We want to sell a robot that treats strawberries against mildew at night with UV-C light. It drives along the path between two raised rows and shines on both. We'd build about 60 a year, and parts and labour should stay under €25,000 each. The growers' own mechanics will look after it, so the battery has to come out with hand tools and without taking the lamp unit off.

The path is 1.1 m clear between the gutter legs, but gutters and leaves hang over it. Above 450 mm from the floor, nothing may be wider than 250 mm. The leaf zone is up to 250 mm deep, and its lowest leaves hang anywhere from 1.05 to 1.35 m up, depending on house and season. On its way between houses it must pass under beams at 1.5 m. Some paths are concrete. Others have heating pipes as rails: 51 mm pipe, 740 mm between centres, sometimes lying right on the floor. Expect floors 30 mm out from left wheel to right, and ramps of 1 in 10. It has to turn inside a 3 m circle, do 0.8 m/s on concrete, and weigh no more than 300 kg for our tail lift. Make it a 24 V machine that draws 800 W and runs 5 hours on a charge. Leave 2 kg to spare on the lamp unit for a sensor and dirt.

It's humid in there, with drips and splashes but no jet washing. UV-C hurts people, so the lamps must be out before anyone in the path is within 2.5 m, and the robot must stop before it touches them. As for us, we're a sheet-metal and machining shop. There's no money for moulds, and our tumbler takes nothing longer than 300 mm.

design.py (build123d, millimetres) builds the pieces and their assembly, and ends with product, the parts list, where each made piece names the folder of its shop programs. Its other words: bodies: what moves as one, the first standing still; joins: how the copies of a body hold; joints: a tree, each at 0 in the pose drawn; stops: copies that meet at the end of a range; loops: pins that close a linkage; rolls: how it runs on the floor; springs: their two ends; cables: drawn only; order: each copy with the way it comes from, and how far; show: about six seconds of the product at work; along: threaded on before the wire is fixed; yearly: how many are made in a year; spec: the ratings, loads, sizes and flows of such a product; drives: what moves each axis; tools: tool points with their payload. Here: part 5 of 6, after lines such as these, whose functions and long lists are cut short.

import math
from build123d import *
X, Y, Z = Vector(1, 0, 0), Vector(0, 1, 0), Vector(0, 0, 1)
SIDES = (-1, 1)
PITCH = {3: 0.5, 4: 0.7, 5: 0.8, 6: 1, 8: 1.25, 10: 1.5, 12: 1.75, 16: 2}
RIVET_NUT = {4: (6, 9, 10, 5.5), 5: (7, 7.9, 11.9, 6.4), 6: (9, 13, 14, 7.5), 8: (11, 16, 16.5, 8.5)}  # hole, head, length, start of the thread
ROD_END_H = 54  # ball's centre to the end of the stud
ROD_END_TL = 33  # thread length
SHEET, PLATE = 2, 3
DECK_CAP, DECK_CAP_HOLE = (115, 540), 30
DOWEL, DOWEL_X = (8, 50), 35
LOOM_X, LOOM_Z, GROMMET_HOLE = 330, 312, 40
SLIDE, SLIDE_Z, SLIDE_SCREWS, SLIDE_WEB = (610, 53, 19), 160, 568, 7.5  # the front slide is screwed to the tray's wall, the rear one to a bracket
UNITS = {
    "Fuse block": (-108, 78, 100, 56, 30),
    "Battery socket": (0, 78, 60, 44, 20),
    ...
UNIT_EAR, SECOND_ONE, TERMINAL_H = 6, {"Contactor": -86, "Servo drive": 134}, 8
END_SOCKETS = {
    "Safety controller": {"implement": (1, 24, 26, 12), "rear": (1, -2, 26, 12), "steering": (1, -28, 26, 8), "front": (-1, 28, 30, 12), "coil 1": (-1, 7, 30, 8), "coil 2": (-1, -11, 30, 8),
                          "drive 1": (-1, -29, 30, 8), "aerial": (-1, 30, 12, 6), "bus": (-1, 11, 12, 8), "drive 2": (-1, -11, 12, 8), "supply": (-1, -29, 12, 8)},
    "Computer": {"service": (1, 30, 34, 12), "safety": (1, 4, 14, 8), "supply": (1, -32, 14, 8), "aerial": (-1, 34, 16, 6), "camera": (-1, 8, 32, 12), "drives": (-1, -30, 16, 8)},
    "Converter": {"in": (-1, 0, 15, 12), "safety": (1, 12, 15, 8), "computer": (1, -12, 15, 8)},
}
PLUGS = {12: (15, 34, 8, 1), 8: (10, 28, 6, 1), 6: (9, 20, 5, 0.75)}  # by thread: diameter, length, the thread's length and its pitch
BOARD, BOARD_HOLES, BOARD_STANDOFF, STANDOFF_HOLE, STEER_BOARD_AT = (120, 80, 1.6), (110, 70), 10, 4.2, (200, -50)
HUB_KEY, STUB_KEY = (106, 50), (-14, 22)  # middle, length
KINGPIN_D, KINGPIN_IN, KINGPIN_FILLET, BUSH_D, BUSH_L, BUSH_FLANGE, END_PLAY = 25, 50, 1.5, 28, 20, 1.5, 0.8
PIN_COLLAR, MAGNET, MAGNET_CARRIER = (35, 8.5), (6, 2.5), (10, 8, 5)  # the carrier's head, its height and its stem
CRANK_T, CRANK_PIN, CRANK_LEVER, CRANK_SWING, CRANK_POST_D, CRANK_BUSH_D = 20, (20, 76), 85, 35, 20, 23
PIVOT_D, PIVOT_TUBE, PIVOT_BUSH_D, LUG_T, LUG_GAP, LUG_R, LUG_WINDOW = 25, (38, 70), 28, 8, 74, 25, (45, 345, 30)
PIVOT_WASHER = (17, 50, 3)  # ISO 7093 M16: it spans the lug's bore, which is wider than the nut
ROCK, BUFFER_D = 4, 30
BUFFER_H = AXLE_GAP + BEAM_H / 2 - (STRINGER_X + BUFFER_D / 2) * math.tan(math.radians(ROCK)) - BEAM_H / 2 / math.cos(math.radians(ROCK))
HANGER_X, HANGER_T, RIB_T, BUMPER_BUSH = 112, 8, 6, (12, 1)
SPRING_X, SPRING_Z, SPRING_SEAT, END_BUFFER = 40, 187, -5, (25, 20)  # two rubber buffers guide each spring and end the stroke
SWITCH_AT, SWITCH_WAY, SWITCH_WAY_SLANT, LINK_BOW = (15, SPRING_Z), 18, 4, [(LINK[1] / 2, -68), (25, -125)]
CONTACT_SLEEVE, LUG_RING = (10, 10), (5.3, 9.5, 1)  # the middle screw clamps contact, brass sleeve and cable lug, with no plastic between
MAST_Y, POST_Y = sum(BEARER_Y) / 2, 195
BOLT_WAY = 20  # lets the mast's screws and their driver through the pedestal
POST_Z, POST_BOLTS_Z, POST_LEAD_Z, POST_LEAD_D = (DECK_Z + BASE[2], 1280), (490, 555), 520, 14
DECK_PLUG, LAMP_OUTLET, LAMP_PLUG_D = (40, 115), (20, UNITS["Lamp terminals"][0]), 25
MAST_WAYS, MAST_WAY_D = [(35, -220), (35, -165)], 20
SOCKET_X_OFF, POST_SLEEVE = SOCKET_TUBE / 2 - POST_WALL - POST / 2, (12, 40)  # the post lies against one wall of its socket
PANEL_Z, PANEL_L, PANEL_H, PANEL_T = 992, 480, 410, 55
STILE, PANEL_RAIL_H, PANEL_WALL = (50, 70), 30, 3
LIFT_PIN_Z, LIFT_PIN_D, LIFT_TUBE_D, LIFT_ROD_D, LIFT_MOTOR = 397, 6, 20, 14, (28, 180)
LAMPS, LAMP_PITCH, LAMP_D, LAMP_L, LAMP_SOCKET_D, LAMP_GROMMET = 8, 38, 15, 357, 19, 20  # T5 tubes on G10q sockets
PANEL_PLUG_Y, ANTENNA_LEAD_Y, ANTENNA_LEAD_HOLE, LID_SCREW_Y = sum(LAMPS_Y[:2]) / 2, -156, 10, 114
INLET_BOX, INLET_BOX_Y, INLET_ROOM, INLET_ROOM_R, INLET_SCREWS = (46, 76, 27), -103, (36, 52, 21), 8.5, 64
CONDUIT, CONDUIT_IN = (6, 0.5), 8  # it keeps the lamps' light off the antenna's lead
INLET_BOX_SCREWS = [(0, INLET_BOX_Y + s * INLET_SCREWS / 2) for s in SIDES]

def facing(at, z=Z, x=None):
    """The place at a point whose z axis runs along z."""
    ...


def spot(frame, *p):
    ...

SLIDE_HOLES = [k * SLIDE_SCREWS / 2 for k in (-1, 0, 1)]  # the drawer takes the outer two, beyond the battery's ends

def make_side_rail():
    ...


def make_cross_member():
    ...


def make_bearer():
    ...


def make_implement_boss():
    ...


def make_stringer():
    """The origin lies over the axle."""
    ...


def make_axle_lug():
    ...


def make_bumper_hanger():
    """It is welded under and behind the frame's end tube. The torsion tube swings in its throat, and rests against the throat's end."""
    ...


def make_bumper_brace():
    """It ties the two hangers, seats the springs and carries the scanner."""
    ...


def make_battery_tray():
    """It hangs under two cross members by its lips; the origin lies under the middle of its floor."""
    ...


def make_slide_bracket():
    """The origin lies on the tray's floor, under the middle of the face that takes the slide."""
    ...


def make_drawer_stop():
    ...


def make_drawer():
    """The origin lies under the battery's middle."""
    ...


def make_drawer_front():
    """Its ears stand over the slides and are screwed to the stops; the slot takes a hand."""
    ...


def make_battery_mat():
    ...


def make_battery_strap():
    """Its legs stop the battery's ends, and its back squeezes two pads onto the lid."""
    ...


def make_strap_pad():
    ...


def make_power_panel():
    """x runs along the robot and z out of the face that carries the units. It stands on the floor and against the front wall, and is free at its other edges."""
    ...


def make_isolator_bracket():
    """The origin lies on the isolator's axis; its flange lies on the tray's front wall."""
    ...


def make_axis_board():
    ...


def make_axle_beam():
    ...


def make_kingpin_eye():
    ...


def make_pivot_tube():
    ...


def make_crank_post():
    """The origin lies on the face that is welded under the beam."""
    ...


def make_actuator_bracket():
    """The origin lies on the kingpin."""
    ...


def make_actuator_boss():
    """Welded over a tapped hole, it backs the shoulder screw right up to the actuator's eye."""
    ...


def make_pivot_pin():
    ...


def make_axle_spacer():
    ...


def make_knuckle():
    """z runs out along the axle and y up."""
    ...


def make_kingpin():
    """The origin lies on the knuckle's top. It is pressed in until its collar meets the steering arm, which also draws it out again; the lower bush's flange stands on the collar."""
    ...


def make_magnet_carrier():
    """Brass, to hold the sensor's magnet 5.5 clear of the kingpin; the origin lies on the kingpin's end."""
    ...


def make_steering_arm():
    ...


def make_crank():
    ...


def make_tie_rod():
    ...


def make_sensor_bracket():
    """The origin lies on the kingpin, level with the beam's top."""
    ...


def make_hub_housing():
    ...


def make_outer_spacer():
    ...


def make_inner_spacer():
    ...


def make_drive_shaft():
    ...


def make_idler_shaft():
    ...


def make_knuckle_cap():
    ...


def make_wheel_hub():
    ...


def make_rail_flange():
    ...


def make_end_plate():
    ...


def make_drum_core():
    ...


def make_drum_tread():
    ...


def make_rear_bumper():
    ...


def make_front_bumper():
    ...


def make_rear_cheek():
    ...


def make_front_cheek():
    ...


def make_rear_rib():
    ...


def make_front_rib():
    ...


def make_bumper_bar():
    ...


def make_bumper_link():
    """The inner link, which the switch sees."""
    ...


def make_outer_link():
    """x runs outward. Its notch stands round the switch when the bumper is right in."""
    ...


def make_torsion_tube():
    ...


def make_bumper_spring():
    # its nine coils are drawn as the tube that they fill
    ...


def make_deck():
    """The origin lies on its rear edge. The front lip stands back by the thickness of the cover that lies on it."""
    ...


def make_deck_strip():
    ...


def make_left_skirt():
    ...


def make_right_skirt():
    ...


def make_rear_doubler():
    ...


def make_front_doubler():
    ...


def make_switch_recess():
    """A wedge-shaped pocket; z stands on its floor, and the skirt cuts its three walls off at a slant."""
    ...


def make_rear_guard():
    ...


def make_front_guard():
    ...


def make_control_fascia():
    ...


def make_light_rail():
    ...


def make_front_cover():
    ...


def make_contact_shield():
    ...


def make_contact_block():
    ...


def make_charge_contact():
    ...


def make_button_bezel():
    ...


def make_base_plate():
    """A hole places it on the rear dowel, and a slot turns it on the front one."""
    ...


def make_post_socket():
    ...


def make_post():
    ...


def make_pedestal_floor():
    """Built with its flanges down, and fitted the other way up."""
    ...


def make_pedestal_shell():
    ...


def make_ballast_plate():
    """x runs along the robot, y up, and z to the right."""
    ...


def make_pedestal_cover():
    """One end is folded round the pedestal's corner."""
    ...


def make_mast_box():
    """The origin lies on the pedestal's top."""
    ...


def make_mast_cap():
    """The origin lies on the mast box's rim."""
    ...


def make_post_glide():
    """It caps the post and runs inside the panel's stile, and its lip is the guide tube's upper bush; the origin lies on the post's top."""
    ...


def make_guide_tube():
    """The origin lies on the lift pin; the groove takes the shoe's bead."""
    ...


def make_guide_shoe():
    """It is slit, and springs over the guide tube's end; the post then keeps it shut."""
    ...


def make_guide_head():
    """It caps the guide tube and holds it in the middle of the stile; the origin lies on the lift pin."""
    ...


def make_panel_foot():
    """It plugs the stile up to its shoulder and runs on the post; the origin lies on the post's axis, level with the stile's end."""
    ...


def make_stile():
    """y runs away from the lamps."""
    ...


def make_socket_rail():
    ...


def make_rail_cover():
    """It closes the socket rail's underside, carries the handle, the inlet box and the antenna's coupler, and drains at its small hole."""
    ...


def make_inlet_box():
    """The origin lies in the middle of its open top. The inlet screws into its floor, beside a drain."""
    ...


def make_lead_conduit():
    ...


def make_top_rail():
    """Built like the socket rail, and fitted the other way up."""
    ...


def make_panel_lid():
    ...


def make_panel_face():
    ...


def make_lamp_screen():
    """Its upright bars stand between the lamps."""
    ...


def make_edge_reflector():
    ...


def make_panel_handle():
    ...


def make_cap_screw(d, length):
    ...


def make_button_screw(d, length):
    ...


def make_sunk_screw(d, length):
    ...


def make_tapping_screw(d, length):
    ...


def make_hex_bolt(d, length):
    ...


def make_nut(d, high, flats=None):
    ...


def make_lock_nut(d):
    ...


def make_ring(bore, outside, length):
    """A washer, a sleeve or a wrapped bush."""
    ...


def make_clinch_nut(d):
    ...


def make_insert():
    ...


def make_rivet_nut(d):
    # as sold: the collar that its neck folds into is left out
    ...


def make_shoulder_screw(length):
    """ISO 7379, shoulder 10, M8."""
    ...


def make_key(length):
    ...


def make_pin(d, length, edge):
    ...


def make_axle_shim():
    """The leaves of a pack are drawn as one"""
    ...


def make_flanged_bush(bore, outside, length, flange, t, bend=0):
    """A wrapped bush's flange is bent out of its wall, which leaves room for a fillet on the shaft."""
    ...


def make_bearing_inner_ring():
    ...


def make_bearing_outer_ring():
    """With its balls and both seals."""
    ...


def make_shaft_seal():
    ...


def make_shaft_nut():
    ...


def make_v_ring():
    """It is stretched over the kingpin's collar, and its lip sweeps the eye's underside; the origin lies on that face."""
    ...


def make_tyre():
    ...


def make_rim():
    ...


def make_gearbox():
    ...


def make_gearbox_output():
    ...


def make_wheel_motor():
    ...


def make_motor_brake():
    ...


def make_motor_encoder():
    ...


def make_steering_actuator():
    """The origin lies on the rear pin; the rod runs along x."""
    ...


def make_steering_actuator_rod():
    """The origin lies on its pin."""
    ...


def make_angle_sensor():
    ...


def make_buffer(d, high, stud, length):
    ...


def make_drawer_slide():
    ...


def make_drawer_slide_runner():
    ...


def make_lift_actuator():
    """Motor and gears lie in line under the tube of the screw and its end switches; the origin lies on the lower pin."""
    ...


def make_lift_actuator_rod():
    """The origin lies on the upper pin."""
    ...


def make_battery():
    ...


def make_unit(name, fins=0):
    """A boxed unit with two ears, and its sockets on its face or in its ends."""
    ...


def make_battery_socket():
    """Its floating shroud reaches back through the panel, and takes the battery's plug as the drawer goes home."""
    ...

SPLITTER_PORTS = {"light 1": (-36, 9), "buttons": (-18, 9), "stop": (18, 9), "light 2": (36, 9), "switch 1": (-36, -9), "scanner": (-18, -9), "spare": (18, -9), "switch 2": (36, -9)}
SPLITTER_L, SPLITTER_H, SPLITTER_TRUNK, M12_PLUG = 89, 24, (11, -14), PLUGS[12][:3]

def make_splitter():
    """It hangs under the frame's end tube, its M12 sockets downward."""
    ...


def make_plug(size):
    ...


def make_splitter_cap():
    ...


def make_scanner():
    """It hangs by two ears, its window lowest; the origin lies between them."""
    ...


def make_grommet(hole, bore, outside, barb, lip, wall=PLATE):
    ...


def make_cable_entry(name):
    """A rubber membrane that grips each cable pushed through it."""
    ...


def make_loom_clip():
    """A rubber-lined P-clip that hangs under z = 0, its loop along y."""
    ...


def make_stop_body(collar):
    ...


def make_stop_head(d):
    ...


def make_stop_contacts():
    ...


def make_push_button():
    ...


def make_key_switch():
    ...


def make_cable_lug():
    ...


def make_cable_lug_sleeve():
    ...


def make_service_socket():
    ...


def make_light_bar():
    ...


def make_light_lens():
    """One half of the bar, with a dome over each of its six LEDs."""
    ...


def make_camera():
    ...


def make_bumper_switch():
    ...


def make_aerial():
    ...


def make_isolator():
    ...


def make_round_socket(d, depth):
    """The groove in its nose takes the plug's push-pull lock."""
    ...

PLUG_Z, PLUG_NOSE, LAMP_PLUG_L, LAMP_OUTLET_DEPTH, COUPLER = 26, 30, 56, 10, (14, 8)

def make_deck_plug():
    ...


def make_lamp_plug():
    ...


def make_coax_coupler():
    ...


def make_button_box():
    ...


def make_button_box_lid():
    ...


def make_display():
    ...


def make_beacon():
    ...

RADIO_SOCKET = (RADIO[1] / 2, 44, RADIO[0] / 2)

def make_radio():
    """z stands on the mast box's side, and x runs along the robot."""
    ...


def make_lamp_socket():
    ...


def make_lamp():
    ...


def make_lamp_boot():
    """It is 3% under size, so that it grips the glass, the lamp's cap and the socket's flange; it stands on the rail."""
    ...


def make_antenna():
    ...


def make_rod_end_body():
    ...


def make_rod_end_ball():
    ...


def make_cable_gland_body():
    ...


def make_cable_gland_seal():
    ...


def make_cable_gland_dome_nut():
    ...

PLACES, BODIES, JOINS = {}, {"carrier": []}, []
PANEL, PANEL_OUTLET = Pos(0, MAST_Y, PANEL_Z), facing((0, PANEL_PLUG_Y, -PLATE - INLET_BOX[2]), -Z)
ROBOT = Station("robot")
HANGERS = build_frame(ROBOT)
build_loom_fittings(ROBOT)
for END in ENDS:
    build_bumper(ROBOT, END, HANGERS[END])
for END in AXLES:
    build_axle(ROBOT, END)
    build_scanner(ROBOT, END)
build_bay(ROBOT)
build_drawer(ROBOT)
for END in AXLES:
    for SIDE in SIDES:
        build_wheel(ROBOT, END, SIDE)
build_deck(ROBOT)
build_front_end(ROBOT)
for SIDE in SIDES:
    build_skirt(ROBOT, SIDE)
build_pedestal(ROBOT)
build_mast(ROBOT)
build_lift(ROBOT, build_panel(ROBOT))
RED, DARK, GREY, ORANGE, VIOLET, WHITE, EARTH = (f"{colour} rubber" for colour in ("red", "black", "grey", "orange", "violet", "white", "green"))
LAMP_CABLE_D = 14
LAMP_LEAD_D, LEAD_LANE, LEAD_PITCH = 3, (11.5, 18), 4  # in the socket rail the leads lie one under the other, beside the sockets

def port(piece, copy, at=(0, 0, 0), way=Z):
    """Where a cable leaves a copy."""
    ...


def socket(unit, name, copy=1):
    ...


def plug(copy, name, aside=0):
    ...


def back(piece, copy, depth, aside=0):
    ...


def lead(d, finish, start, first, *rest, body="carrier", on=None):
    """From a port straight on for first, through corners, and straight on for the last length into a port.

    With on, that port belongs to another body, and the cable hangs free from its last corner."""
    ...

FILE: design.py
# Lift board and lift actuators
lead(4, GREY, socket("Terminal block", "lift"), 24, 47, plug(2, "supply"))
lead(4, VIOLET, socket("Terminal block", "bus"), 24, 25, plug(2, "can"))
lead(4, GREY, socket("Terminal block", "monitors"), 17, 27, plug(2, "monitors"))
lead(4, DARK, port("Lift actuator", 1, (0, 2, -10), -Z), 25, (37, 72, 520), (45, 249, 502), 21, plug(2, "motor 1"))
lead(3, GREY, port("Lift actuator", 1, (0, -3, -10), -Z), 25, (47, 67, 520), 37, plug(2, "sensor 1"))
lead(4, DARK, port("Lift actuator", 2, (0, -2, -10), -Z), 25, (59, 458, 520), 49, plug(2, "motor 2"))
lead(3, GREY, port("Lift actuator", 2, (0, 3, -10), -Z), 25, (60, 463, 520), 32, plug(2, "sensor 2"))

# Each ballast has a fused lead of its own, with its enable and monitor cores, and a six-core lead to the lamp terminals
lead(5, GREY, socket("Terminal block", "ballast 1"), 19, (53, 120, 465), (-56, 120, 465), 19, socket("Ballast", "in"))
lead(5, GREY, socket("Terminal block", "ballast 2"), 19, (53, 137, 461), (-57, 137, 461), 19, socket("Ballast", "in", 2))
lead(5, GREY, socket("Terminal block", "ballast 3"), 19, (53, 154, 465), (-32, 154, 465), 36, socket("Ballast", "in", 3))
lead(5, GREY, socket("Terminal block", "ballast 4"), 19, (53, 171, 465), (-4, 171, 465), (-57, 270, 465), 19, socket("Ballast", "in", 4))
lead(6, DARK, socket("Ballast", "lamps"), 27, (-35, 359, 465), (56, 359, 465), 23, socket("Lamp terminals", "ballast 1"))
lead(6, DARK, socket("Ballast", "lamps", 2), 33, (-21, 348, 458), (56, 376, 458), 23, socket("Lamp terminals", "ballast 2"))
lead(6, DARK, socket("Ballast", "lamps", 3), 33, (-34, 379, 465), (56, 379, 465), 23, socket("Lamp terminals", "ballast 3"))
lead(6, DARK, socket("Ballast", "lamps", 4), 24, (-61, 386, 452), (56, 386, 476), 23, socket("Lamp terminals", "ballast 4"))
lead(12, DARK, port("Lamp terminals", 1, (0, UNITS["Lamp terminals"][3] / 2, LAMP_OUTLET[0] - PLATE / 2), Y), 10, 10, back("Lamp cable socket", 1, LAMP_OUTLET_DEPTH))

# To the panel: 24 lamp cores and a bonding core in one cable, and the antenna's coaxial lead; each has a loop for the lift's stroke
lead(LAMP_CABLE_D, DARK, port("Lamp cable plug", 1, (0, 0, LAMP_PLUG_L)), 90, (20, 285, 741), (20, 285, 606), (10, 185, 606), (8, 185, 660), 30, port("Lamp cable plug", 2, (0, 0, LAMP_PLUG_L)), on="lamp panel")
lead(4, DARK, port("Radio", 1, Vector(RADIO_SOCKET) + X * TERMINAL_H, X), 130, (65, 250, 605), (50, 150, 605), (45, 150, 680), 20, port("Coax coupler", 1, (0, 0, COUPLER[0])), on="lamp panel")


def inlet(x, y):
    """A group of contacts on the back of the panel's inlet."""
    return port("Lamp cable socket", 2, spot(PANEL_OUTLET.inverse(), x, PANEL_PLUG_Y + y, LAMP_OUTLET_DEPTH - PLATE - INLET_BOX[2]), -Z)

# Each socket's four potted leads run in a sleeve of their own to the inlet's crimp contacts. The two lamps of a ballast share two contacts, so 32 leads take 24
for K, (SIDE, RANK) in enumerate([(side, rank) for rank in range(3) for side in SIDES], 3):
    LANE = SIDE * LEAD_LANE[0], PANEL_Z + LEAD_LANE[1] - RANK * LEAD_PITCH
    START, END = port("Lamp socket", K, (SIDE * 7, -3.9, LEAD_LANE[1] - PANEL_RAIL_H), -Y), inlet(SIDE * 8, (RANK - 1) * LEAD_PITCH)
    lead(LAMP_LEAD_D, WHITE, START, 4, (LANE[0], START.position.Y - 18, LANE[1]), (LANE[0], END.position.Y, LANE[1]), 6, END, body="lamp panel")
for K, SIDE in enumerate(SIDES, 1):
    START, END = port("Lamp socket", K, (SIDE * 2, -SIDE * 7.7, LEAD_LANE[1] - PANEL_RAIL_H), -SIDE * Y), inlet(SIDE * 2, 0)
    lead(LAMP_LEAD_D, WHITE, START, abs(START.position.Y - END.position.Y), 10, END, body="lamp panel")
lead(2, EARTH, inlet(0, 8), 32, (0, MAST_Y + INLET_BOX_SCREWS[1][1], PANEL_Z + 12), 2, PANEL * facing((*INLET_BOX_SCREWS[1], 2.2)), body="lamp panel")
lead(2.5, DARK, back("Antenna", 1, 8), 9, (-11.5, 243, 1385), (-11.5, 145, 1385), (0, 109, 1385), 10, back("Coax coupler", 1, COUPLER[1]), body="lamp panel")


# ---------------------------------------------------------------- the product

STEEL, S355, ALLOY, STAINLESS = "mild steel S235", "structural steel S355", "alloy steel 42CrMo4", "stainless steel 304"
SHEET_ALU, BAR_ALU, PROFILE_ALU, ACETAL = "aluminium 5052-H32", "aluminium 6061-T6", "aluminium 6063-T6", "acetal (POM)"
BLACK, GREEN, BLACK_PLASTIC, DARK_PLASTIC = "#27262c paint", "#7fd052 paint", "#1e1e21 plastic", "#3a393f plastic"
ZINC, DARK_ZINC, BLACKENED, BRIGHT, ALU = "zinc steel", "black zinc steel", "blackened steel", "stainless steel", "aluminium"

WHEEL = "solid rubber drive wheel 250 x 80 on a disc rim, 4 x 11 on 100, bore 60, 250 kg"
DRAWER_SLIDE = "three-part telescopic ball slide 53 x 19 x 610, travel 635, 100 kg a pair, with end stop and lock-out, tapped M6"
GEARMOTOR = "brushless planetary gear motor 24 V 400 W 3000 rpm, 40:1, 35 N m, keyed hollow output, 2 N m spring brake with latching hand release and release monitor switch, encoder, IP65"
STEERING_RAM = "electric linear actuator 24 V 7 A, 1500 N, 30 mm/s, stroke 100, self-locking, end switches, IP66"
LIFT_RAM = "tubular linear actuator 24 V 1.5 A, 300 N, 20 mm/s, stroke 350, 28 mm motor, 20 mm tube, 14 mm rod, self-locking, Hall feedback, end switches"
STOP_BUTTON = "emergency stop button 22 mm, 28 mm head, yellow collar, twist release, two NC contacts"
MAST_STOP_BUTTON = "emergency stop button 22 mm, 35 mm head, twist release, two NC contacts"
LIGHT_BAR = "sealed LED light bar 24 V 3 W, red and white"
LUG = "crimp ring terminal M5, yellow, 4-6 mm2"
LINING = "bronze strip with sintered bronze and PTFE lining"
ROD_END = "rod end M12, male, right-hand, bore 12, 19 kN"
GLAND = "cable gland M16 x 1.5, cable 4.5 to 10 mm, nylon, IP68"
ENCLOSURE = "die-cast enclosure 76 x 76 x 52 with a 25 A feed-through terminal"


def made(folder, material, finish, *threads):
    return {"folder": folder, "material": material, "finish": finish, **({"threads": list(threads)} if threads else {})}


def bought(name, material, finish, grams, *threads, **more):
    return {"bought": name, "material": material, "finish": finish, "grams": grams, **({"threads": list(threads)} if threads else {}), **more}


def inside(d, start, end, pitch=None, at=(0, 0)):
    return {"male": False, "d": d, "pitch": pitch or PITCH[d], "from": [*at, start], "to": [*at, end]}


def outside(d, start, end, pitch=None):
    return {**inside(d, start, end, pitch), "male": True}


def across(d, x, start, end):
    return {**inside(d, 0, 0), "from": [x, start, 0], "to": [x, end, 0]}


def end_threads(name):
    """The sockets in a unit's ends."""
    half = UNITS[name][2] / 2
    return [{**inside(d, 0, 0, PLUGS[d][3]), "from": [end * half, v, w], "to": [end * (half - PLUGS[d][2] - 1), v, w]} for end, v, w, d in END_SOCKETS[name].values()]


def copies(piece, shape):
    return [at * shape for at in PLACES[piece]]


if __name__ == "__main__":
    assembly = Compound(children=[
        *copies("Side rail", make_side_rail()),  # Side rail
        *copies("Bearer", make_bearer()),  # Bearer
        *copies("Cross member", make_cross_member()),  # Cross member
        *copies("Stringer", make_stringer()),  # Stringer
        *copies("Axle lug", make_axle_lug()),  # Axle lug
        *copies("Bumper hanger", make_bumper_hanger()),  # Bumper hanger
        *copies("Bumper brace", make_bumper_brace()),  # Bumper brace
        *copies("Implement boss", make_implement_boss()),  # Implement boss
        *copies("Battery tray", make_battery_tray()),  # Battery tray
        *copies("Slide bracket", make_slide_bracket()),  # Slide bracket
        *copies("Drawer stop", make_drawer_stop()),  # Drawer stop
        *copies("Drawer", make_drawer()),  # Drawer
        *copies("Drawer front", make_drawer_front()),  # Drawer front
        *copies("Battery mat", make_battery_mat()),  # Battery mat
        *copies("Battery strap", make_battery_strap()),  # Battery strap
        *copies("Strap pad", make_strap_pad()),  # Strap pad
        *copies("Power panel", make_power_panel()),  # Power panel
        *copies("Isolator bracket", make_isolator_bracket()),  # Isolator bracket
        *copies("Axis board", make_axis_board()),  # Axis board
        *copies("Axle beam", make_axle_beam()),  # Axle beam
        *copies("Kingpin eye", make_kingpin_eye()),  # Kingpin eye
        *copies("Pivot tube", make_pivot_tube()),  # Pivot tube
        *copies("Crank post", make_crank_post()),  # Crank post
        *copies("Actuator bracket", make_actuator_bracket()),  # Actuator bracket
        *copies("Actuator boss", make_actuator_boss()),  # Actuator boss
        *copies("Crank", make_crank()),  # Crank
        *copies("Pivot pin", make_pivot_pin()),  # Pivot pin
        *copies("Axle spacer", make_axle_spacer()),  # Axle spacer
        *copies("Knuckle", make_knuckle()),  # Knuckle
        *copies("Kingpin", make_kingpin()),  # Kingpin
        *copies("Magnet carrier", make_magnet_carrier()),  # Magnet carrier
        *copies("Steering arm", make_steering_arm()),  # Steering arm
        *copies("Tie rod", make_tie_rod()),  # Tie rod
        *copies("Sensor bracket", make_sensor_bracket()),  # Sensor bracket
        *copies("Hub housing", make_hub_housing()),  # Hub housing
        *copies("Outer spacer", make_outer_spacer()),  # Outer spacer
        *copies("Inner spacer", make_inner_spacer()),  # Inner spacer
        *copies("Drive shaft", make_drive_shaft()),  # Drive shaft
        *copies("Idler shaft", make_idler_shaft()),  # Idler shaft
        *copies("Knuckle cap", make_knuckle_cap()),  # Knuckle cap
        *copies("Wheel hub", make_wheel_hub()),  # Wheel hub
        *copies("Rail flange", make_rail_flange()),  # Rail flange
        *copies("End plate", make_end_plate()),  # End plate
        *copies("Drum core", make_drum_core()),  # Drum core
        *copies("Drum tread", make_drum_tread()),  # Drum tread
        *copies("Rear bumper", make_rear_bumper()),  # Rear bumper
        *copies("Rear cheek", make_rear_cheek()),  # Rear cheek
        *copies("Rear rib", make_rear_rib()),  # Rear rib
        *copies("Rear guard", make_rear_guard()),  # Rear guard
        *copies("Front bumper", make_front_bumper()),  # Front bumper
        *copies("Front cheek", make_front_cheek()),  # Front cheek
        *copies("Front rib", make_front_rib()),  # Front rib
        *copies("Front guard", make_front_guard()),  # Front guard
        *copies("Bumper bar", make_bumper_bar()),  # Bumper bar
        *copies("Bumper link", make_bumper_link()),  # Bumper link
        *copies("Outer link", make_outer_link()),  # Outer link
        *copies("Torsion tube", make_torsion_tube()),  # Torsion tube
        *copies("Bumper spring", make_bumper_spring()),  # Bumper spring
        *copies("Deck", make_deck()),  # Deck
        *copies("Deck strip", make_deck_strip()),  # Deck strip
        *copies("Left skirt", make_left_skirt()),  # Left skirt
        *copies("Right skirt", make_right_skirt()),  # Right skirt
        *copies("Rear doubler", make_rear_doubler()),  # Rear doubler
        *copies("Front doubler", make_front_doubler()),  # Front doubler
        *copies("Switch recess", make_switch_recess()),  # Switch recess
        *copies("Light rail", make_light_rail()),  # Light rail
        *copies("Control fascia", make_control_fascia()),  # Control fascia
        *copies("Front cover", make_front_cover()),  # Front cover
        *copies("Contact shield", make_contact_shield()),  # Contact shield
        *copies("Contact block", make_contact_block()),  # Contact block
        *copies("Charge contact", make_charge_contact()),  # Charge contact
        *copies("Button bezel", make_button_bezel()),  # Button bezel
        *copies("Base plate", make_base_plate()),  # Base plate
        *copies("Post socket", make_post_socket()),  # Post socket
        *copies("Pedestal floor", make_pedestal_floor()),  # Pedestal floor
        *copies("Pedestal shell", make_pedestal_shell()),  # Pedestal shell
        *copies("Ballast plate", make_ballast_plate()),  # Ballast plate
        *copies("Pedestal cover", make_pedestal_cover()),  # Pedestal cover
        *copies("Mast box", make_mast_box()),  # Mast box
        *copies("Mast cap", make_mast_cap()),  # Mast cap
        *copies("Post", make_post()),  # Post
        *copies("Post glide", make_post_glide()),  # Post glide
        *copies("Guide tube", make_guide_tube()),  # Guide tube
        *copies("Guide shoe", make_guide_shoe()),  # Guide shoe
        *copies("Guide head", make_guide_head()),  # Guide head
        *copies("Panel foot", make_panel_foot()),  # Panel foot
        *copies("Stile", make_stile()),  # Stile
        *copies("Socket rail", make_socket_rail()),  # Socket rail
        *copies("Rail cover", make_rail_cover()),  # Rail cover
        *copies("Inlet box", make_inlet_box()),  # Inlet box
        *copies("Top rail", make_top_rail()),  # Top rail
        *copies("Lead conduit", make_lead_conduit()),  # Lead conduit
        *copies("Panel lid", make_panel_lid()),  # Panel lid
        *copies("Panel face", make_panel_face()),  # Panel face
        *copies("Lamp screen", make_lamp_screen()),  # Lamp screen
        *copies("Edge reflector", make_edge_reflector()),  # Edge reflector
        *copies("Panel handle", make_panel_handle()),  # Panel handle
        *copies("Cap screw M6x10", make_cap_screw(6, 10)),  # Cap screw M6x10
        *copies("Cap screw M8x20", make_cap_screw(8, 20)),  # Cap screw M8x20
        *copies("Cap screw M8x25", make_cap_screw(8, 25)),  # Cap screw M8x25
        *copies("Cap screw M8x50", make_cap_screw(8, 50)),  # Cap screw M8x50
        *copies("Cap screw M8x55", make_cap_screw(8, 55)),  # Cap screw M8x55
        *copies("Cap screw M10x30", make_cap_screw(10, 30)),  # Cap screw M10x30
        *copies("Button screw M3x4", make_button_screw(3, 4)),  # Button screw M3x4
        *copies("Button screw M3x6", make_button_screw(3, 6)),  # Button screw M3x6
        *copies("Button screw M3x8", make_button_screw(3, 8)),  # Button screw M3x8
        *copies("Button screw M4x8", make_button_screw(4, 8)),  # Button screw M4x8
        *copies("Button screw M4x12", make_button_screw(4, 12)),  # Button screw M4x12
        *copies("Button screw M4x16", make_button_screw(4, 16)),  # Button screw M4x16
        *copies("Button screw M4x40", make_button_screw(4, 40)),  # Button screw M4x40
        *copies("Button screw M5x8", make_button_screw(5, 8)),  # Button screw M5x8
        *copies("Button screw M5x16", make_button_screw(5, 16)),  # Button screw M5x16
        *copies("Button screw M6x10", make_button_screw(6, 10)),  # Button screw M6x10
        *copies("Button screw M6x12", make_button_screw(6, 12)),  # Button screw M6x12
        *copies("Button screw M8x12", make_button_screw(8, 12)),  # Button screw M8x12
        *copies("Cover screw M4x12", make_button_screw(4, 12)),  # Cover screw M4x12
        *copies("Cover screw M5x12", make_button_screw(5, 12)),  # Cover screw M5x12
        *copies("Cover screw M6x12", make_button_screw(6, 12)),  # Cover screw M6x12
        *copies("Cover screw M6x20", make_button_screw(6, 20)),  # Cover screw M6x20
        *copies("Sunk screw M4x16", make_sunk_screw(4, 16)),  # Sunk screw M4x16
        *copies("Sunk screw M5x25", make_sunk_screw(5, 25)),  # Sunk screw M5x25
        *copies("Tapping screw 3.5x9.5", make_tapping_screw(3.5, 9.5)),  # Tapping screw 3.5x9.5
        *copies("Tapping screw 4.2x9.5", make_tapping_screw(4.2, 9.5)),  # Tapping screw 4.2x9.5
        *copies("Hex bolt M12x30", make_hex_bolt(12, 30)),  # Hex bolt M12x30
        *copies("Lock nut M8", make_lock_nut(8)),  # Lock nut M8
        *copies("Lock nut M12", make_lock_nut(12)),  # Lock nut M12
        *copies("Lock nut M16", make_lock_nut(16)),  # Lock nut M16
        *copies("Nut M4", make_nut(4, 3.2)),  # Nut M4
        *copies("Nut M5", make_nut(5, 4.7)),  # Nut M5
        *copies("Jam nut M8", make_nut(8, 4)),  # Jam nut M8
        *copies("Jam nut M12", make_nut(12, 6)),  # Jam nut M12
        *copies("Washer M3", make_ring(3.2, 7, 0.5)),  # Washer M3
        *copies("Washer M4", make_ring(4.3, 9, 0.8)),  # Washer M4
        *copies("Washer M8", make_ring(8.4, 16, 1.6)),  # Washer M8
        *copies("Washer M12", make_ring(13, 24, 2.5)),  # Washer M12
        *copies("Spring washer M5", make_ring(5.1, 9.2, 1.2)),  # Spring washer M5
        *copies("Clinch nut M3", make_clinch_nut(3)),  # Clinch nut M3
        *copies("Clinch nut M4", make_clinch_nut(4)),  # Clinch nut M4
        *copies("Clinch nut M5", make_clinch_nut(5)),  # Clinch nut M5
        *copies("Clinch nut M6", make_clinch_nut(6)),  # Clinch nut M6
        *copies("Standoff M3x10", make_ring(3, STANDOFF_HOLE, BOARD_STANDOFF)),  # Standoff M3x10
        *copies("Insert M4", make_insert()),  # Insert M4
        *copies("Lift pin", make_pin(LIFT_PIN_D, STILE[0], 0.6)),  # Lift pin
        *copies("Mast dowel", make_pin(*DOWEL, 0.8)),  # Mast dowel
        *copies("Post sleeve", make_ring(8.2, *POST_SLEEVE)),  # Post sleeve
        *copies("Contact sleeve", make_ring(LUG_RING[0], *CONTACT_SLEEVE)),  # Contact sleeve
        *copies("Cable lug", make_cable_lug()),  # Cable lug
        *copies("Cable lug sleeve", make_cable_lug_sleeve()),  # Cable lug sleeve
        *copies("Magnet", make_pin(*MAGNET, 0.15)),  # Magnet
        *copies("Large washer M12", make_ring(13, 37, 3)),  # Large washer M12
        *copies("Large washer M16", make_ring(*PIVOT_WASHER)),  # Large washer M16
        *copies("Axle shim", make_axle_shim()),  # Axle shim
        *copies("Rivet nut M4", make_rivet_nut(4)),  # Rivet nut M4
        *copies("Rivet nut M5", make_rivet_nut(5)),  # Rivet nut M5
        *copies("Rivet nut M6", make_rivet_nut(6)),  # Rivet nut M6
        *copies("Rivet nut M8", make_rivet_nut(8)),  # Rivet nut M8
        *copies("Shoulder screw 10x10", make_shoulder_screw(10)),  # Shoulder screw 10x10
        *copies("Shoulder screw 10x30", make_shoulder_screw(30)),  # Shoulder screw 10x30
        *copies("Hub key", make_key(HUB_KEY[1])),  # Hub key
        *copies("Gearbox key", make_key(STUB_KEY[1])),  # Gearbox key
        *copies("Flanged bush", make_flanged_bush(CRANK_POST_D, CRANK_BUSH_D, BUSH_L + BUSH_FLANGE, 30, BUSH_FLANGE)),  # Flanged bush
        *copies("Kingpin bush", make_flanged_bush(KINGPIN_D, BUSH_D, BUSH_L + BUSH_FLANGE, PIN_COLLAR[0], BUSH_FLANGE, KINGPIN_FILLET)),  # Kingpin bush
        *copies("Pivot bush", make_flanged_bush(PIVOT_D, PIVOT_BUSH_D, 16.5, 35, BUSH_FLANGE)),  # Pivot bush
        *copies("Bumper bush", make_flanged_bush(10.04, 12, 7, 18, 1)),  # Bumper bush
        *copies("Bearing inner ring", make_bearing_inner_ring()),  # Bearing inner ring
        *copies("Bearing outer ring", make_bearing_outer_ring()),  # Bearing outer ring
        *copies("Shaft seal", make_shaft_seal()),  # Shaft seal
        *copies("V-ring", make_v_ring()),  # V-ring
        *copies("Shaft nut", make_shaft_nut()),  # Shaft nut
        *copies("Tyre", make_tyre()),  # Tyre
        *copies("Rim", make_rim()),  # Rim
        *copies("Gearbox", make_gearbox()),  # Gearbox
        *copies("Gearbox output", make_gearbox_output()),  # Gearbox output
        *copies("Wheel motor", make_wheel_motor()),  # Wheel motor
        *copies("Motor brake", make_motor_brake()),  # Motor brake
        *copies("Motor encoder", make_motor_encoder()),  # Motor encoder
        *copies("Rod end eye", make_rod_end_body()),  # Rod end eye
        *copies("Rod end ball", make_rod_end_ball()),  # Rod end ball
        *copies("Steering actuator", make_steering_actuator()),  # Steering actuator
        *copies("Steering actuator rod", make_steering_actuator_rod()),  # Steering actuator rod
        *copies("Lift actuator", make_lift_actuator()),  # Lift actuator
        *copies("Lift actuator rod", make_lift_actuator_rod()),  # Lift actuator rod
        *copies("Angle sensor", make_angle_sensor()),  # Angle sensor
        *copies("Rock buffer", make_buffer(BUFFER_D, BUFFER_H, 8, 17)),  # Rock buffer
        *copies("Bumper buffer", make_buffer(*END_BUFFER, 6, 18)),  # Bumper buffer
        *copies("Drawer slide", make_drawer_slide()),  # Drawer slide
        *copies("Drawer slide runner", make_drawer_slide_runner()),  # Drawer slide runner
        *copies("Battery", make_battery()),  # Battery
        *copies("Battery socket", make_battery_socket()),  # Battery socket
        *copies("Fuse block", make_unit("Fuse block")),  # Fuse block
        *copies("Main fuse", make_unit("Main fuse")),  # Main fuse
        *copies("Drive fuses", make_unit("Drive fuses")),  # Drive fuses
        *copies("Charge diode", make_unit("Charge diode", 4)),  # Charge diode
        *copies("Servo drive", make_unit("Servo drive", 9)),  # Servo drive
        *copies("Contactor", make_unit("Contactor")),  # Contactor
        *copies("Computer", make_unit("Computer", 15)),  # Computer
        *copies("Safety controller", make_unit("Safety controller")),  # Safety controller
        *copies("Converter", make_unit("Converter", 8)),  # Converter
        *copies("Ballast", make_unit("Ballast")),  # Ballast
        *copies("Lamp terminals", make_unit("Lamp terminals")),  # Lamp terminals
        *copies("Terminal block", make_unit("Terminal block")),  # Terminal block
        *copies("Splitter", make_splitter()),  # Splitter
        *copies("Splitter plug", make_plug(12)),  # Splitter plug
        *copies("Splitter cap", make_splitter_cap()),  # Splitter cap
        *copies("Unit plug M12", make_plug(12)),  # Unit plug M12
        *copies("Unit plug M8", make_plug(8)),  # Unit plug M8
        *copies("Aerial plug", make_plug(6)),  # Aerial plug
        *copies("Scanner", make_scanner()),  # Scanner
        *copies("Loom grommet", make_grommet(GROMMET_HOLE, 32, 47, 43.5, 2.2)),  # Loom grommet
        *copies("Lug grommet", make_grommet(LUG_WINDOW[2], 25, 36, 33, 2, LUG_T)),  # Lug grommet
        *copies("Rear left entry", make_cable_entry("Rear left entry")),  # Rear left entry
        *copies("Rear right entry", make_cable_entry("Rear right entry")),  # Rear right entry
        *copies("Front signal entry", make_cable_entry("Front signal entry")),  # Front signal entry
        *copies("Front right entry", make_cable_entry("Front right entry")),  # Front right entry
        *copies("Bolt way plug", make_grommet(BOLT_WAY, 0, 24, 21.5, 1.6, SHEET)),  # Bolt way plug
        *copies("Deck cap", make_grommet(DECK_CAP_HOLE, 0, 36, 32, 3, SHEET)),  # Deck cap
        *copies("Lamp grommet", make_grommet(LAMP_GROMMET, LAMP_D, 25, 22, 2)),  # Lamp grommet
        *copies("Mast grommet", make_grommet(MAST_WAY_D, 15, 25, 22, 2, SHEET)),  # Mast grommet
        *copies("Post grommet", make_grommet(POST_LEAD_D, 11, 18, 15.5, 1.6, 5)),  # Post grommet
        *copies("Lead grommet", make_grommet(ANTENNA_LEAD_HOLE, CONDUIT[0], 13, 11.4, 1.6)),  # Lead grommet
        *copies("Loom clip", make_loom_clip()),  # Loom clip
        *copies("Stop body", make_stop_body(44)),  # Stop body
        *copies("Stop head", make_stop_head(28)),  # Stop head
        *copies("Mast stop body", make_stop_body(30)),  # Mast stop body
        *copies("Mast stop head", make_stop_head(35)),  # Mast stop head
        *copies("Stop contacts", make_stop_contacts()),  # Stop contacts
        *copies("Mast stop contacts", make_stop_contacts()),  # Mast stop contacts
        *copies("Panel nut M22", make_nut(22, 4, 26)),  # Panel nut M22
        *copies("Panel nut M25", make_nut(LAMP_PLUG_D, 4, 30)),  # Panel nut M25
        *copies("Push button", make_push_button()),  # Push button
        *copies("Key switch", make_key_switch()),  # Key switch
        *copies("Button nut", make_nut(16, 3, 18)),  # Button nut
        *copies("Service socket", make_service_socket()),  # Service socket
        *copies("Light bar", make_light_bar()),  # Light bar
        *copies("White lens", make_light_lens()),  # White lens
        *copies("Red lens", make_light_lens()),  # Red lens
        *copies("Camera", make_camera()),  # Camera
        *copies("Bumper switch", make_bumper_switch()),  # Bumper switch
        *copies("Switch nut", make_nut(12, 4, 17)),  # Switch nut
        *copies("Aerial", make_aerial()),  # Aerial
        *copies("Aerial nut", make_nut(6, 3, 10)),  # Aerial nut
        *copies("Isolator", make_isolator()),  # Isolator
        *copies("Deck socket", make_round_socket(22, 16)),  # Deck socket
        *copies("Deck plug", make_deck_plug()),  # Deck plug
        *copies("Lamp cable socket", make_round_socket(LAMP_PLUG_D, LAMP_OUTLET_DEPTH)),  # Lamp cable socket
        *copies("Lamp cable plug", make_lamp_plug()),  # Lamp cable plug
        *copies("Coax coupler", make_coax_coupler()),  # Coax coupler
        *copies("Gland body", make_cable_gland_body()),  # Gland body
        *copies("Gland seal", make_cable_gland_seal()),  # Gland seal
        *copies("Gland dome nut", make_cable_gland_dome_nut()),  # Gland dome nut
        *copies("Button box", make_button_box()),  # Button box
        *copies("Button box lid", make_button_box_lid()),  # Button box lid
        *copies("Display", make_display()),  # Display
        *copies("Beacon", make_beacon()),  # Beacon
        *copies("Radio", make_radio()),  # Radio
        *copies("Lamp socket", make_lamp_socket()),  # Lamp socket
        *copies("Lamp", make_lamp()),  # Lamp
        *copies("Lamp boot", make_lamp_boot()),  # Lamp boot
        *copies("Antenna", make_antenna()),  # Antenna
    ])

product = {
    "name": "Greenhouse UV-C treatment robot",
    "yearly": 60,
    "pieces": {
        "Side rail": made("side_rail", STEEL, BLACK),
        "Bearer": made("bearer", STEEL, BLACK),
        "Cross member": made("cross_member", STEEL, BLACK),
        "Stringer": made("stringer", STEEL, BLACK),
        "Axle lug": made("axle_lug", STEEL, BLACK),
        "Bumper hanger": made("bumper_hanger", STEEL, BLACK, inside(12, -HANGER_T / 2, HANGER_T / 2, 1, SWITCH_AT)),
        "Bumper brace": made("bumper_brace", STEEL, BLACK),
        "Implement boss": made("implement_boss", S355, BLACK),
        "Battery tray": made("battery_tray", STEEL, BLACK),
        "Slide bracket": made("slide_bracket", STEEL, BLACK),
        "Drawer stop": made("drawer_stop", STEEL, BLACK),
        "Drawer": made("drawer", STEEL, BLACK),
        "Drawer front": made("drawer_front", STEEL, BLACK),
        "Battery mat": made("battery_mat", "rubber EPDM", "black rubber"),
        "Battery strap": made("battery_strap", STEEL, ZINC),
        "Strap pad": made("strap_pad", "foam", "black foam"),
        "Power panel": made("power_panel", SHEET_ALU, ALU),
        "Isolator bracket": made("isolator_bracket", STEEL, BLACK),
        "Axis board": made("axis_board", "FR4", "green"),
        "Axle beam": made("axle_beam", STEEL, BLACK),
        "Kingpin eye": made("kingpin_eye", S355, BLACK),
        "Pivot tube": made("pivot_tube", S355, BLACK),
        "Crank post": made("crank_post", STAINLESS, BLACK),
        "Actuator bracket": made("actuator_bracket", S355, BLACK),
        "Actuator boss": made("actuator_boss", S355, BLACK),
        "Crank": made("crank", S355, BLACK),
        "Pivot pin": made("pivot_pin", STAINLESS, BRIGHT),
        "Axle spacer": made("axle_spacer", S355, BLACK),
        "Knuckle": made("knuckle", S355, DARK_ZINC),
        "Kingpin": made("kingpin", "stainless steel 420", BRIGHT),
        "Magnet carrier": made("magnet_carrier", "brass C360", "brass"),
        "Steering arm": made("steering_arm", S355, DARK_ZINC),
        "Tie rod": made("tie_rod", STAINLESS, BRIGHT),
        "Sensor bracket": made("sensor_bracket", SHEET_ALU, BLACK),
        "Hub housing": made("hub_housing", BAR_ALU, ALU),
        "Outer spacer": made("outer_spacer", S355, BLACKENED),
        "Inner spacer": made("inner_spacer", S355, BLACKENED),
        "Drive shaft": made("drive_shaft", ALLOY, BLACKENED),
        "Idler shaft": made("idler_shaft", ALLOY, BLACKENED),
        "Knuckle cap": made("knuckle_cap", STEEL, ZINC),
        "Wheel hub": made("wheel_hub", "steel C45", ZINC),
        "Rail flange": made("rail_flange", BAR_ALU, ALU),
        "End plate": made("end_plate", S355, ZINC),
        "Drum core": made("drum_core", BAR_ALU, ALU),
        "Drum tread": made("drum_tread", "TPU", DARK_PLASTIC),
        "Rear bumper": made("rear_bumper", STEEL, BLACK),
        "Rear cheek": made("rear_cheek", STEEL, BLACK),
        "Rear rib": made("rear_rib", STEEL, BLACK),
        "Rear guard": made("rear_guard", "PA6", DARK_PLASTIC),
        "Front bumper": made("front_bumper", STEEL, BLACK),
        "Front cheek": made("front_cheek", STEEL, BLACK),
        "Front rib": made("front_rib", STEEL, BLACK),
        "Front guard": made("front_guard", "PA6", DARK_PLASTIC),
        "Bumper bar": made("bumper_bar", STEEL, BLACK),
        "Bumper link": made("bumper_link", S355, BLACK),
        "Outer link": made("outer_link", S355, BLACK),
        "Torsion tube": made("torsion_tube", S355, BLACK),
        "Bumper spring": made("bumper_spring", "stainless steel 304", BRIGHT),
        "Deck": made("deck", SHEET_ALU, BLACK),
        "Deck strip": made("deck_strip", SHEET_ALU, BLACK),
        "Left skirt": made("left_skirt", STEEL, BLACK),
        "Right skirt": made("right_skirt", STEEL, BLACK),
        "Rear doubler": made("rear_doubler", STEEL, BLACK),
        "Front doubler": made("front_doubler", STEEL, BLACK),
        "Switch recess": made("switch_recess", STEEL, BLACK),
        "Light rail": made("light_rail", STEEL, BLACK),
        "Control fascia": made("control_fascia", STEEL, GREEN),
        "Front cover": made("front_cover", STEEL, GREEN),
        "Contact shield": made("contact_shield", ACETAL, DARK_PLASTIC),
        "Contact block": made("contact_block", ACETAL, DARK_PLASTIC),
        "Charge contact": made("charge_contact", "brass C260", "nickel"),
        "Button bezel": made("button_bezel", SHEET_ALU, BLACK),
        "Base plate": made("base_plate", STEEL, BLACK),
        "Post socket": made("post_socket", STEEL, BLACK),
        "Pedestal floor": made("pedestal_floor", STEEL, BLACK),
        "Pedestal shell": made("pedestal_shell", STEEL, BLACK),
        "Ballast plate": made("ballast_plate", STEEL, BLACK),
        "Pedestal cover": made("pedestal_cover", STEEL, BLACK),
        "Mast box": made("mast_box", STEEL, BLACK),
        "Mast cap": made("mast_cap", "PA12", BLACK_PLASTIC),
        "Post": made("post", PROFILE_ALU, ALU),
        "Post glide": made("post_glide", ACETAL, BLACK_PLASTIC),
        "Guide tube": made("guide_tube", STAINLESS, BRIGHT),
        "Guide shoe": made("guide_shoe", ACETAL, BLACK_PLASTIC),
        "Guide head": made("guide_head", ACETAL, BLACK_PLASTIC),
        "Panel foot": made("panel_foot", ACETAL, BLACK_PLASTIC),
        "Stile": made("stile", PROFILE_ALU, BLACK),
        "Socket rail": made("socket_rail", PROFILE_ALU, BLACK),
        "Rail cover": made("rail_cover", SHEET_ALU, BLACK),
        "Inlet box": made("inlet_box", BAR_ALU, BLACK, inside(LAMP_PLUG_D, -INLET_BOX[2], -INLET_ROOM[2], 1.5, (0, PANEL_PLUG_Y - INLET_BOX_Y))),
        "Top rail": made("top_rail", PROFILE_ALU, BLACK),
        "Lead conduit": made("lead_conduit", STAINLESS, BRIGHT),
        "Panel lid": made("panel_lid", SHEET_ALU, BLACK),
        "Panel face": made("panel_face", SHEET_ALU, BLACK),

        "Lamp screen": made("lamp_screen", STAINLESS, BRIGHT),
        "Edge reflector": made("edge_reflector", "aluminium 1050-H14", "polished aluminium"),
        "Panel handle": made("panel_handle", STAINLESS, BLACK),
        "Cap screw M6x10": {"bought": "ISO4762 M6x10"},
        "Cap screw M8x20": {"bought": "ISO4762 M8x20"},
        "Cap screw M8x25": {"bought": "ISO4762 M8x25"},
        "Cap screw M8x50": {"bought": "ISO4762 M8x50"},
        "Cap screw M8x55": {"bought": "ISO4762 M8x55"},
        "Cap screw M10x30": {"bought": "ISO4762 M10x30"},
        "Button screw M3x4": {"bought": "ISO7380 M3x4", "finish": BRIGHT},
        "Button screw M3x6": {"bought": "ISO7380 M3x6", "finish": BRIGHT},
        "Button screw M3x8": {"bought": "ISO7380 M3x8", "finish": BRIGHT},
        "Button screw M4x8": {"bought": "ISO7380 M4x8", "finish": BRIGHT},
        "Button screw M4x12": {"bought": "ISO7380 M4x12", "finish": BRIGHT},
        "Button screw M4x16": {"bought": "ISO7380 M4x16", "finish": BRIGHT},
        "Button screw M4x40": {"bought": "ISO7380 M4x40", "finish": BRIGHT},
        "Button screw M5x8": {"bought": "ISO7380 M5x8", "finish": BRIGHT},
        "Button screw M5x16": {"bought": "ISO7380 M5x16", "finish": BRIGHT},
        "Button screw M6x10": {"bought": "ISO7380 M6x10", "finish": BRIGHT},
        "Button screw M6x12": {"bought": "ISO7380 M6x12", "finish": BRIGHT},
        "Button screw M8x12": {"bought": "ISO7380 M8x12", "finish": BRIGHT},
        "Cover screw M4x12": {"bought": "ISO7380 M4x12", "finish": BLACKENED},
        "Cover screw M5x12": {"bought": "ISO7380 M5x12", "finish": BLACKENED},
        "Cover screw M6x12": {"bought": "ISO7380 M6x12", "finish": BLACKENED},
        "Cover screw M6x20": {"bought": "ISO7380 M6x20", "finish": BLACKENED},
        "Sunk screw M4x16": {"bought": "ISO10642 M4x16"},
        "Sunk screw M5x25": {"bought": "ISO10642 M5x25"},
        "Tapping screw 3.5x9.5": {"bought": "TAPPING 3.5x9.5"},
        "Tapping screw 4.2x9.5": {"bought": "TAPPING 4.2x9.5"},
        "Hex bolt M12x30": {"bought": "ISO4017 M12x30"},
        "Lock nut M8": {"bought": "ISO7040 M8"},
        "Lock nut M12": {"bought": "ISO7040 M12"},
        "Lock nut M16": {"bought": "ISO7040 M16"},
        "Nut M4": {"bought": "ISO4032 M4"},
        "Nut M5": {"bought": "ISO4032 M5"},
        "Jam nut M8": {"bought": "ISO4035 M8"},
        "Jam nut M12": {"bought": "ISO4035 M12"},
        "Washer M3": {"bought": "ISO7089 M3"},
        "Washer M4": {"bought": "ISO7089 M4"},
        "Washer M8": {"bought": "ISO7089 M8"},
        "Washer M12": {"bought": "ISO7089 M12"},
        "Spring washer M5": bought("spring lock washer M5, DIN 127 B, 5.1 x 9.2 x 1.2", "zinc steel", ZINC, 0.4),
        "Clinch nut M3": {"bought": "CLINCH M3"},
        "Clinch nut M4": {"bought": "CLINCH M4"},
        "Clinch nut M5": {"bought": "CLINCH M5"},
        "Clinch nut M6": {"bought": "CLINCH M6"},
        "Standoff M3x10": {"bought": "STANDOFF M3x10"},
        "Insert M4": {"bought": "INSERT M4x8"},
        "Lift pin": {"bought": "ISO2338 6x50"},
        "Mast dowel": {"bought": "ISO2338 8x50"},
        "Post sleeve": bought("steel spacer tube, bore 8.2, outside 12, length 40", "zinc steel", ZINC, 19),
        "Contact sleeve": bought("brass spacer tube, bore 5.3, outside 10, length 10, tinned", "brass", "tin", 4.8),
        "Cable lug": bought(LUG, "copper, tinned", "tin", 1.4),
        "Cable lug sleeve": bought(LUG, "pvc", "yellow plastic", 0.2),
        "Magnet": bought("sensor magnet 6 x 2.5, NdFeB, magnetised across its diameter", "NdFeB", "nickel", 0.5),
        "Large washer M12": bought("large washer ISO7093 M12, 37 x 3", "zinc steel", ZINC, 22),
        "Large washer M16": bought("large washer ISO7093 M16, 50 x 3", "zinc steel", ZINC, 41),
        "Axle shim": bought("pack of pre-cut slotted shims 35 x 30, slot 9, leaves of 0.1 to 1 mm, 2 mm in all", STAINLESS, BRIGHT, 13),
        "Rivet nut M4": bought("blind rivet nut M4, flat head, sheet 0.5-3, steel", "zinc steel", ZINC, 1.4, inside(4, -RIVET_NUT[4][3], -RIVET_NUT[4][2])),
        "Rivet nut M5": bought("blind rivet nut M5, reduced head, sheet 0.5-3, steel", "zinc steel", ZINC, 1.6, inside(5, -RIVET_NUT[5][3], -RIVET_NUT[5][2])),
        "Rivet nut M6": bought("blind rivet nut M6, flat head, sheet 0.5-3, steel", "zinc steel", ZINC, 4.3, inside(6, -RIVET_NUT[6][3], -RIVET_NUT[6][2])),
        "Rivet nut M8": bought("blind rivet nut M8, flat head, sheet 0.5-3, steel", "zinc steel", ZINC, 6.7, inside(8, -RIVET_NUT[8][3], -RIVET_NUT[8][2])),
        "Shoulder screw 10x10": bought("shoulder screw 10 x 10, M8, ISO 7379, 12.9", "alloy steel 12.9", BLACKENED, 20, outside(8, -2.8, -13)),
        "Shoulder screw 10x30": bought("shoulder screw 10 x 30, M8, ISO 7379, 12.9", "alloy steel 12.9", BLACKENED, 33, outside(8, -2.8, -13)),
        "Hub key": bought("parallel key DIN6885 A 8 x 7 x 50, steel C45", "steel C45", "bright steel", 21),
        "Gearbox key": bought("parallel key DIN6885 A 8 x 7 x 22, steel C45", "steel C45", "bright steel", 9),
        "Flanged bush": bought("flanged composite bush 20 x 23 x 21.5, flange 30, bronze-backed", LINING, "bronze", 22),
        "Kingpin bush": bought("flanged composite bush 25 x 28 x 21.5, flange 35, bronze-backed", LINING, "bronze", 26),
        "Pivot bush": bought("flanged composite bush 25 x 28 x 16.5, flange 35, bronze-backed", LINING, "bronze", 21),
        "Bumper bush": bought("flanged plain bush 10 x 12 x 7, flange 18, plastic", "filled pa6 with solid lubricant", DARK_PLASTIC, 0.6),
        "Bearing inner ring": bought("sealed ball bearing 6206-2RS, 30 x 62 x 16", "bearing steel 100Cr6", "ground steel", 55),
        "Bearing outer ring": bought("sealed ball bearing 6206-2RS, 30 x 62 x 16", "bearing steel 100Cr6", "ground steel", 145),
        "Shaft seal": bought("rotary shaft seal 40 x 52 x 7, type A, nbr", "rubber", "black rubber", 12),
        "V-ring": bought("V-ring seal for a 35 mm shaft, type A, nbr", "rubber", "black rubber", 2),
        "Shaft nut": bought("self-locking shaft nut M30 x 1.5", "zinc steel", ZINC, 60, inside(30, 0, 10, 1.5)),
        "Tyre": bought(WHEEL, "rubber", "black rubber", 1900),
        "Rim": bought(WHEEL, "aluminium", ALU, 1100),
        "Gearbox": bought(GEARMOTOR, "steel", ALU, 1900),
        "Gearbox output": bought(GEARMOTOR, "steel", "ground steel", 250),
        "Wheel motor": bought(GEARMOTOR, "steel", BLACK, 1900),
        "Motor brake": bought(GEARMOTOR, "steel", "grey paint", 700),
        "Motor encoder": bought(GEARMOTOR, "pa6", BLACK_PLASTIC, 120),
        "Rod end eye": bought(ROD_END, "zinc steel", ZINC, 59, outside(12, -ROD_END_H, ROD_END_TL - ROD_END_H)),
        "Rod end ball": bought(ROD_END, "bearing steel", "chrome", 26),
        "Steering actuator": bought(STEERING_RAM, "aluminium and zinc", BLACK, 1150),
        "Steering actuator rod": bought(STEERING_RAM, "stainless steel", "chrome", 280),
        "Lift actuator": bought(LIFT_RAM, "aluminium", ALU, 750),
        "Lift actuator rod": bought(LIFT_RAM, "stainless steel", "chrome", 280),
        "Angle sensor": bought("magnetic absolute angle sensor 5 V, 12 bit, IP67", "pa6", BLACK_PLASTIC, 18),
        "Rock buffer": bought("rubber buffer 30 x 13, one stud M8", "rubber", "black rubber", 28, outside(8, 17, 0)),
        "Bumper buffer": bought("rubber buffer 25 x 20, one stud M6", "rubber", "black rubber", 22, outside(6, 18, 0)),
        "Drawer slide": bought(DRAWER_SLIDE, "zinc steel", ZINC, 1300, *[across(6, x, 0, SLIDE_WEB + 0.45) for x in SLIDE_HOLES]),
        "Drawer slide runner": bought(DRAWER_SLIDE, "zinc steel", ZINC, 800, *[across(6, x, SLIDE[2], SLIDE_WEB + 0.5) for x in SLIDE_HOLES[::2]]),
        "Battery": bought("lithium iron phosphate battery 25.6 V 200 Ah, cased, with protection circuit, thermistors, CAN and blind-mating plug", "abs", "#2f4f7a plastic", 42000),
        "Battery socket": bought("floating blind-mating battery socket 32 V 150 A, two poles and CAN", "pbt", "grey plastic", 190),
        "Fuse block": bought("fuse block 32 V 150 A with minus bar, a through feed and fuses of 25 and 7.5 A", "pbt", BLACK_PLASTIC, 240),
        "Main fuse": bought("bolt-down fuse 100 A 32 V in its covered holder", "pbt", "red plastic", 110),
        "Drive fuses": bought("fuse block 32 V 125 A with minus bar and fuses of 30, 30, 20 and 5 A", "pbt", BLACK_PLASTIC, 170),
        "Charge diode": bought("ideal diode module 32 V 60 A, 1.5 milliohm, on its heat sink, with a 40 A fuse", "aluminium", ALU, 120),
        "Servo drive": bought("brushless servo drive 24 V, 20 A rated, 40 A peak, CAN, with safe torque off, safe speed, safe brake output, brake monitor input and safe brake test", "aluminium", "#35609a paint", 260),
        "Contactor": bought("two-pole DC contactor 24 V 150 A with mirror contact and precharge", "pbt", "grey plastic", 450),
        "Computer": bought("fanless computer 12 V 25 W with CAN, inertial sensor and Wi-Fi", "aluminium", ALU, 1100, *end_threads("Computer")),
        "Safety controller": bought("two-channel safety controller 24 V 5 W with speed monitor, gyro-steadied tilt monitor, safe bus and safe radio link", "pc", "yellow plastic", 380, *end_threads("Safety controller")),
        "Converter": bought("DC converter 24 V to 12 V 5 A and regulated 24 V 4 A", "aluminium", ALU, 320, *end_threads("Converter")),
        "Ballast": bought("twin UV-C lamp ballast 24 V DC, 2 x 40 W, with enable input and lamp current monitor", "aluminium", "white paint", 260),
        "Lamp terminals": bought("shrouded terminal block 1000 V 2 A, 24 ways and earth", "pa6", "grey plastic", 100),
        "Terminal block": bought("distribution terminal block 32 V 25 A for three rails and signals, with fuses", "pa6", "grey plastic", 120),
        "Splitter": bought("eight-way M12 safety input and output box 24 V, IP67", "pbt", "yellow plastic", 170, *[inside(12, -SPLITTER_H, M12_PLUG[2] + 1 - SPLITTER_H, 1, p) for p in SPLITTER_PORTS.values()]),
        "Splitter plug": bought("keyed M12 plug, moulded on its lead, IP67", "pa6", BLACK_PLASTIC, 12, outside(12, 0, -M12_PLUG[2], 1)),
        "Splitter cap": bought("M12 sealing cap", "pa6", BLACK_PLASTIC, 2, outside(12, 0, -M12_PLUG[2], 1)),
        "Unit plug M12": bought("keyed M12 plug, moulded on its lead, IP67", "pa6", BLACK_PLASTIC, 12, outside(12, 0, -PLUGS[12][2], PLUGS[12][3])),
        "Unit plug M8": bought("keyed M8 plug, moulded on its lead, 4 A, IP67", "pa6", BLACK_PLASTIC, 6, outside(8, 0, -PLUGS[8][2], PLUGS[8][3])),
        "Aerial plug": bought("SMA plug, crimped on its coaxial lead", "nickel brass", "nickel", 4, outside(6, 0, -PLUGS[6][2], PLUGS[6][3])),
        "Scanner": bought("safety laser scanner 24 V 4 W, 275 degrees, 3 m protective field, 70 ms, IP65", "aluminium", BLACK, 670),
        "Loom grommet": bought("push-in loom grommet for a 40 mm hole, 40 x 32, 3 mm panel", "rubber", "black rubber", 7, flexible=True),
        "Lug grommet": bought("push-in grommet for a 30 mm hole, 30 x 25, 8 mm panel", "rubber", "black rubber", 4, flexible=True),
        "Rear left entry": bought("push-in membrane cable entry for a 40 mm hole, pierced for the 5 rear left cables", "rubber", "black rubber", 11),
        "Rear right entry": bought("push-in membrane cable entry for a 40 mm hole, pierced for the 4 rear right cables", "rubber", "black rubber", 11),
        "Front signal entry": bought("push-in membrane cable entry for a 40 mm hole, pierced for the 4 front signal cables", "rubber", "black rubber", 11),
        "Front right entry": bought("push-in membrane cable entry for a 40 mm hole, pierced for the 4 front right cables", "rubber", "black rubber", 11),
        "Bolt way plug": bought("rubber blanking plug for a 20 mm hole, 2 mm panel", "rubber", "black rubber", 2),
        "Deck cap": bought("rubber blanking plug for a 30 mm hole, 2 mm panel", "rubber", "black rubber", 7),
        "Lamp grommet": bought("silicone grommet for a 20 mm hole, 20 x 15, 3 mm panel", "silicone", "white silicone", 2, flexible=True),
        "Mast grommet": bought("push-in grommet for a 20 mm hole, 20 x 15, 2 mm panel", "rubber", "black rubber", 2, flexible=True),
        "Post grommet": bought("push-in grommet for a 14 mm hole, 14 x 11, 5 mm panel", "rubber", "black rubber", 1, flexible=True),
        "Lead grommet": bought("silicone grommet for a 10 mm hole, 10 x 6, 3 mm panel", "silicone", "white silicone", 0.4, flexible=True),
        "Loom clip": bought("P-clip 25 mm, band 15 wide, rubber-lined steel, M5", "zinc steel", "black rubber", 18),
        "Stop body": bought(STOP_BUTTON, "pa6", "yellow plastic", 16, outside(22, -13, -0.5, 1.5)),
        "Stop head": bought(STOP_BUTTON, "pa6", "red plastic", 9),
        "Mast stop body": bought(MAST_STOP_BUTTON, "pa6", BLACK_PLASTIC, 14, outside(22, -13, -0.5, 1.5)),
        "Mast stop head": bought(MAST_STOP_BUTTON, "pa6", "red plastic", 11),
        "Stop contacts": bought(STOP_BUTTON, "pa6", "grey plastic", 28),
        "Mast stop contacts": bought(MAST_STOP_BUTTON, "pa6", "grey plastic", 28),
        "Panel nut M22": bought("panel lock nut M22 x 1.5", "pa6", BLACK_PLASTIC, 3, inside(22, 0, 4, 1.5)),
        "Panel nut M25": bought("panel lock nut M25 x 1.5", "nickel brass", "nickel", 9, inside(25, 0, 4, 1.5)),
        "Push button": bought("sealed push button with 24 V light ring and plug-in back, 16 mm barrel, 3 A", "stainless steel 304", BRIGHT, 16, outside(16, 0, -15, 1)),
        "Key switch": bought("sealed key switch 24 V 1 A with plug-in back, 16 mm barrel", "zinc", "#4a464c paint", 22, outside(16, 0, -15, 1)),
        "Button nut": bought("panel lock nut M16 x 1", "nickel brass", "nickel", 2.4, inside(16, 0, 3, 1)),
        "Service socket": bought("flanged service socket, USB and Ethernet, with sealing cap", "pa6", DARK_PLASTIC, 35),
        "Light bar": bought(LIGHT_BAR, "aluminium", BLACK, 40),
        "White lens": bought(LIGHT_BAR, "pc", "white plastic", 5),
        "Red lens": bought(LIGHT_BAR, "pc", "#ff1830 plastic", 5),
        "Camera": bought("panel-mounted camera 12 V 3 W with window plate, IP67", "aluminium", BLACK, 110),
        "Bumper switch": bought("inductive safety switch M12 x 1, 24 V, 4 mm range", "nickel brass", "nickel", 25, outside(12, 0, -40, 1)),
        "Switch nut": bought("panel lock nut M12 x 1", "nickel brass", "nickel", 4, inside(12, 0, 4, 1)),
        "Aerial": bought("rod aerial 2.4 and 5 GHz with M6 bulkhead stud", "tpe", "black rubber", 18, outside(6, 0, -10, 0.75)),
        "Aerial nut": bought("panel lock nut M6 x 0.75", "nickel brass", "nickel", 1, inside(6, 0, 3, 0.75)),
        "Isolator": bought("battery isolator switch 150 A 48 V with removable key", "pa6", BLACK_PLASTIC, 130, outside(22, 0, 11, 1.5)),
        "Deck socket": bought("keyed circular panel socket, 2 x 25 A, 2 x 8 A and 10 signals, IP67", "nickel brass", "nickel", 45, outside(22, 0, -16, 1.5)),
        "Deck plug": bought("keyed angled circular plug, 2 x 25 A, 2 x 8 A and 10 signals, IP67", "pa6", BLACK_PLASTIC, 40),
        "Lamp cable socket": bought("keyed circular panel socket M25, 24 crimp contacts and earth, 2 A, 4 kV impulse, IP67", "nickel brass", "nickel", 40, outside(25, 0, -LAMP_OUTLET_DEPTH, 1.5)),
        "Lamp cable plug": bought("keyed circular plug, 24 poles and earth, 2 A, 4 kV impulse, for a 14 mm cable, IP67", "pa6", BLACK_PLASTIC, 55),
        "Coax coupler": bought("SMA bulkhead coupler with its plug and sealing boot", "nickel brass", "nickel", 8, outside(6, 0, -COUPLER[1], 0.75)),
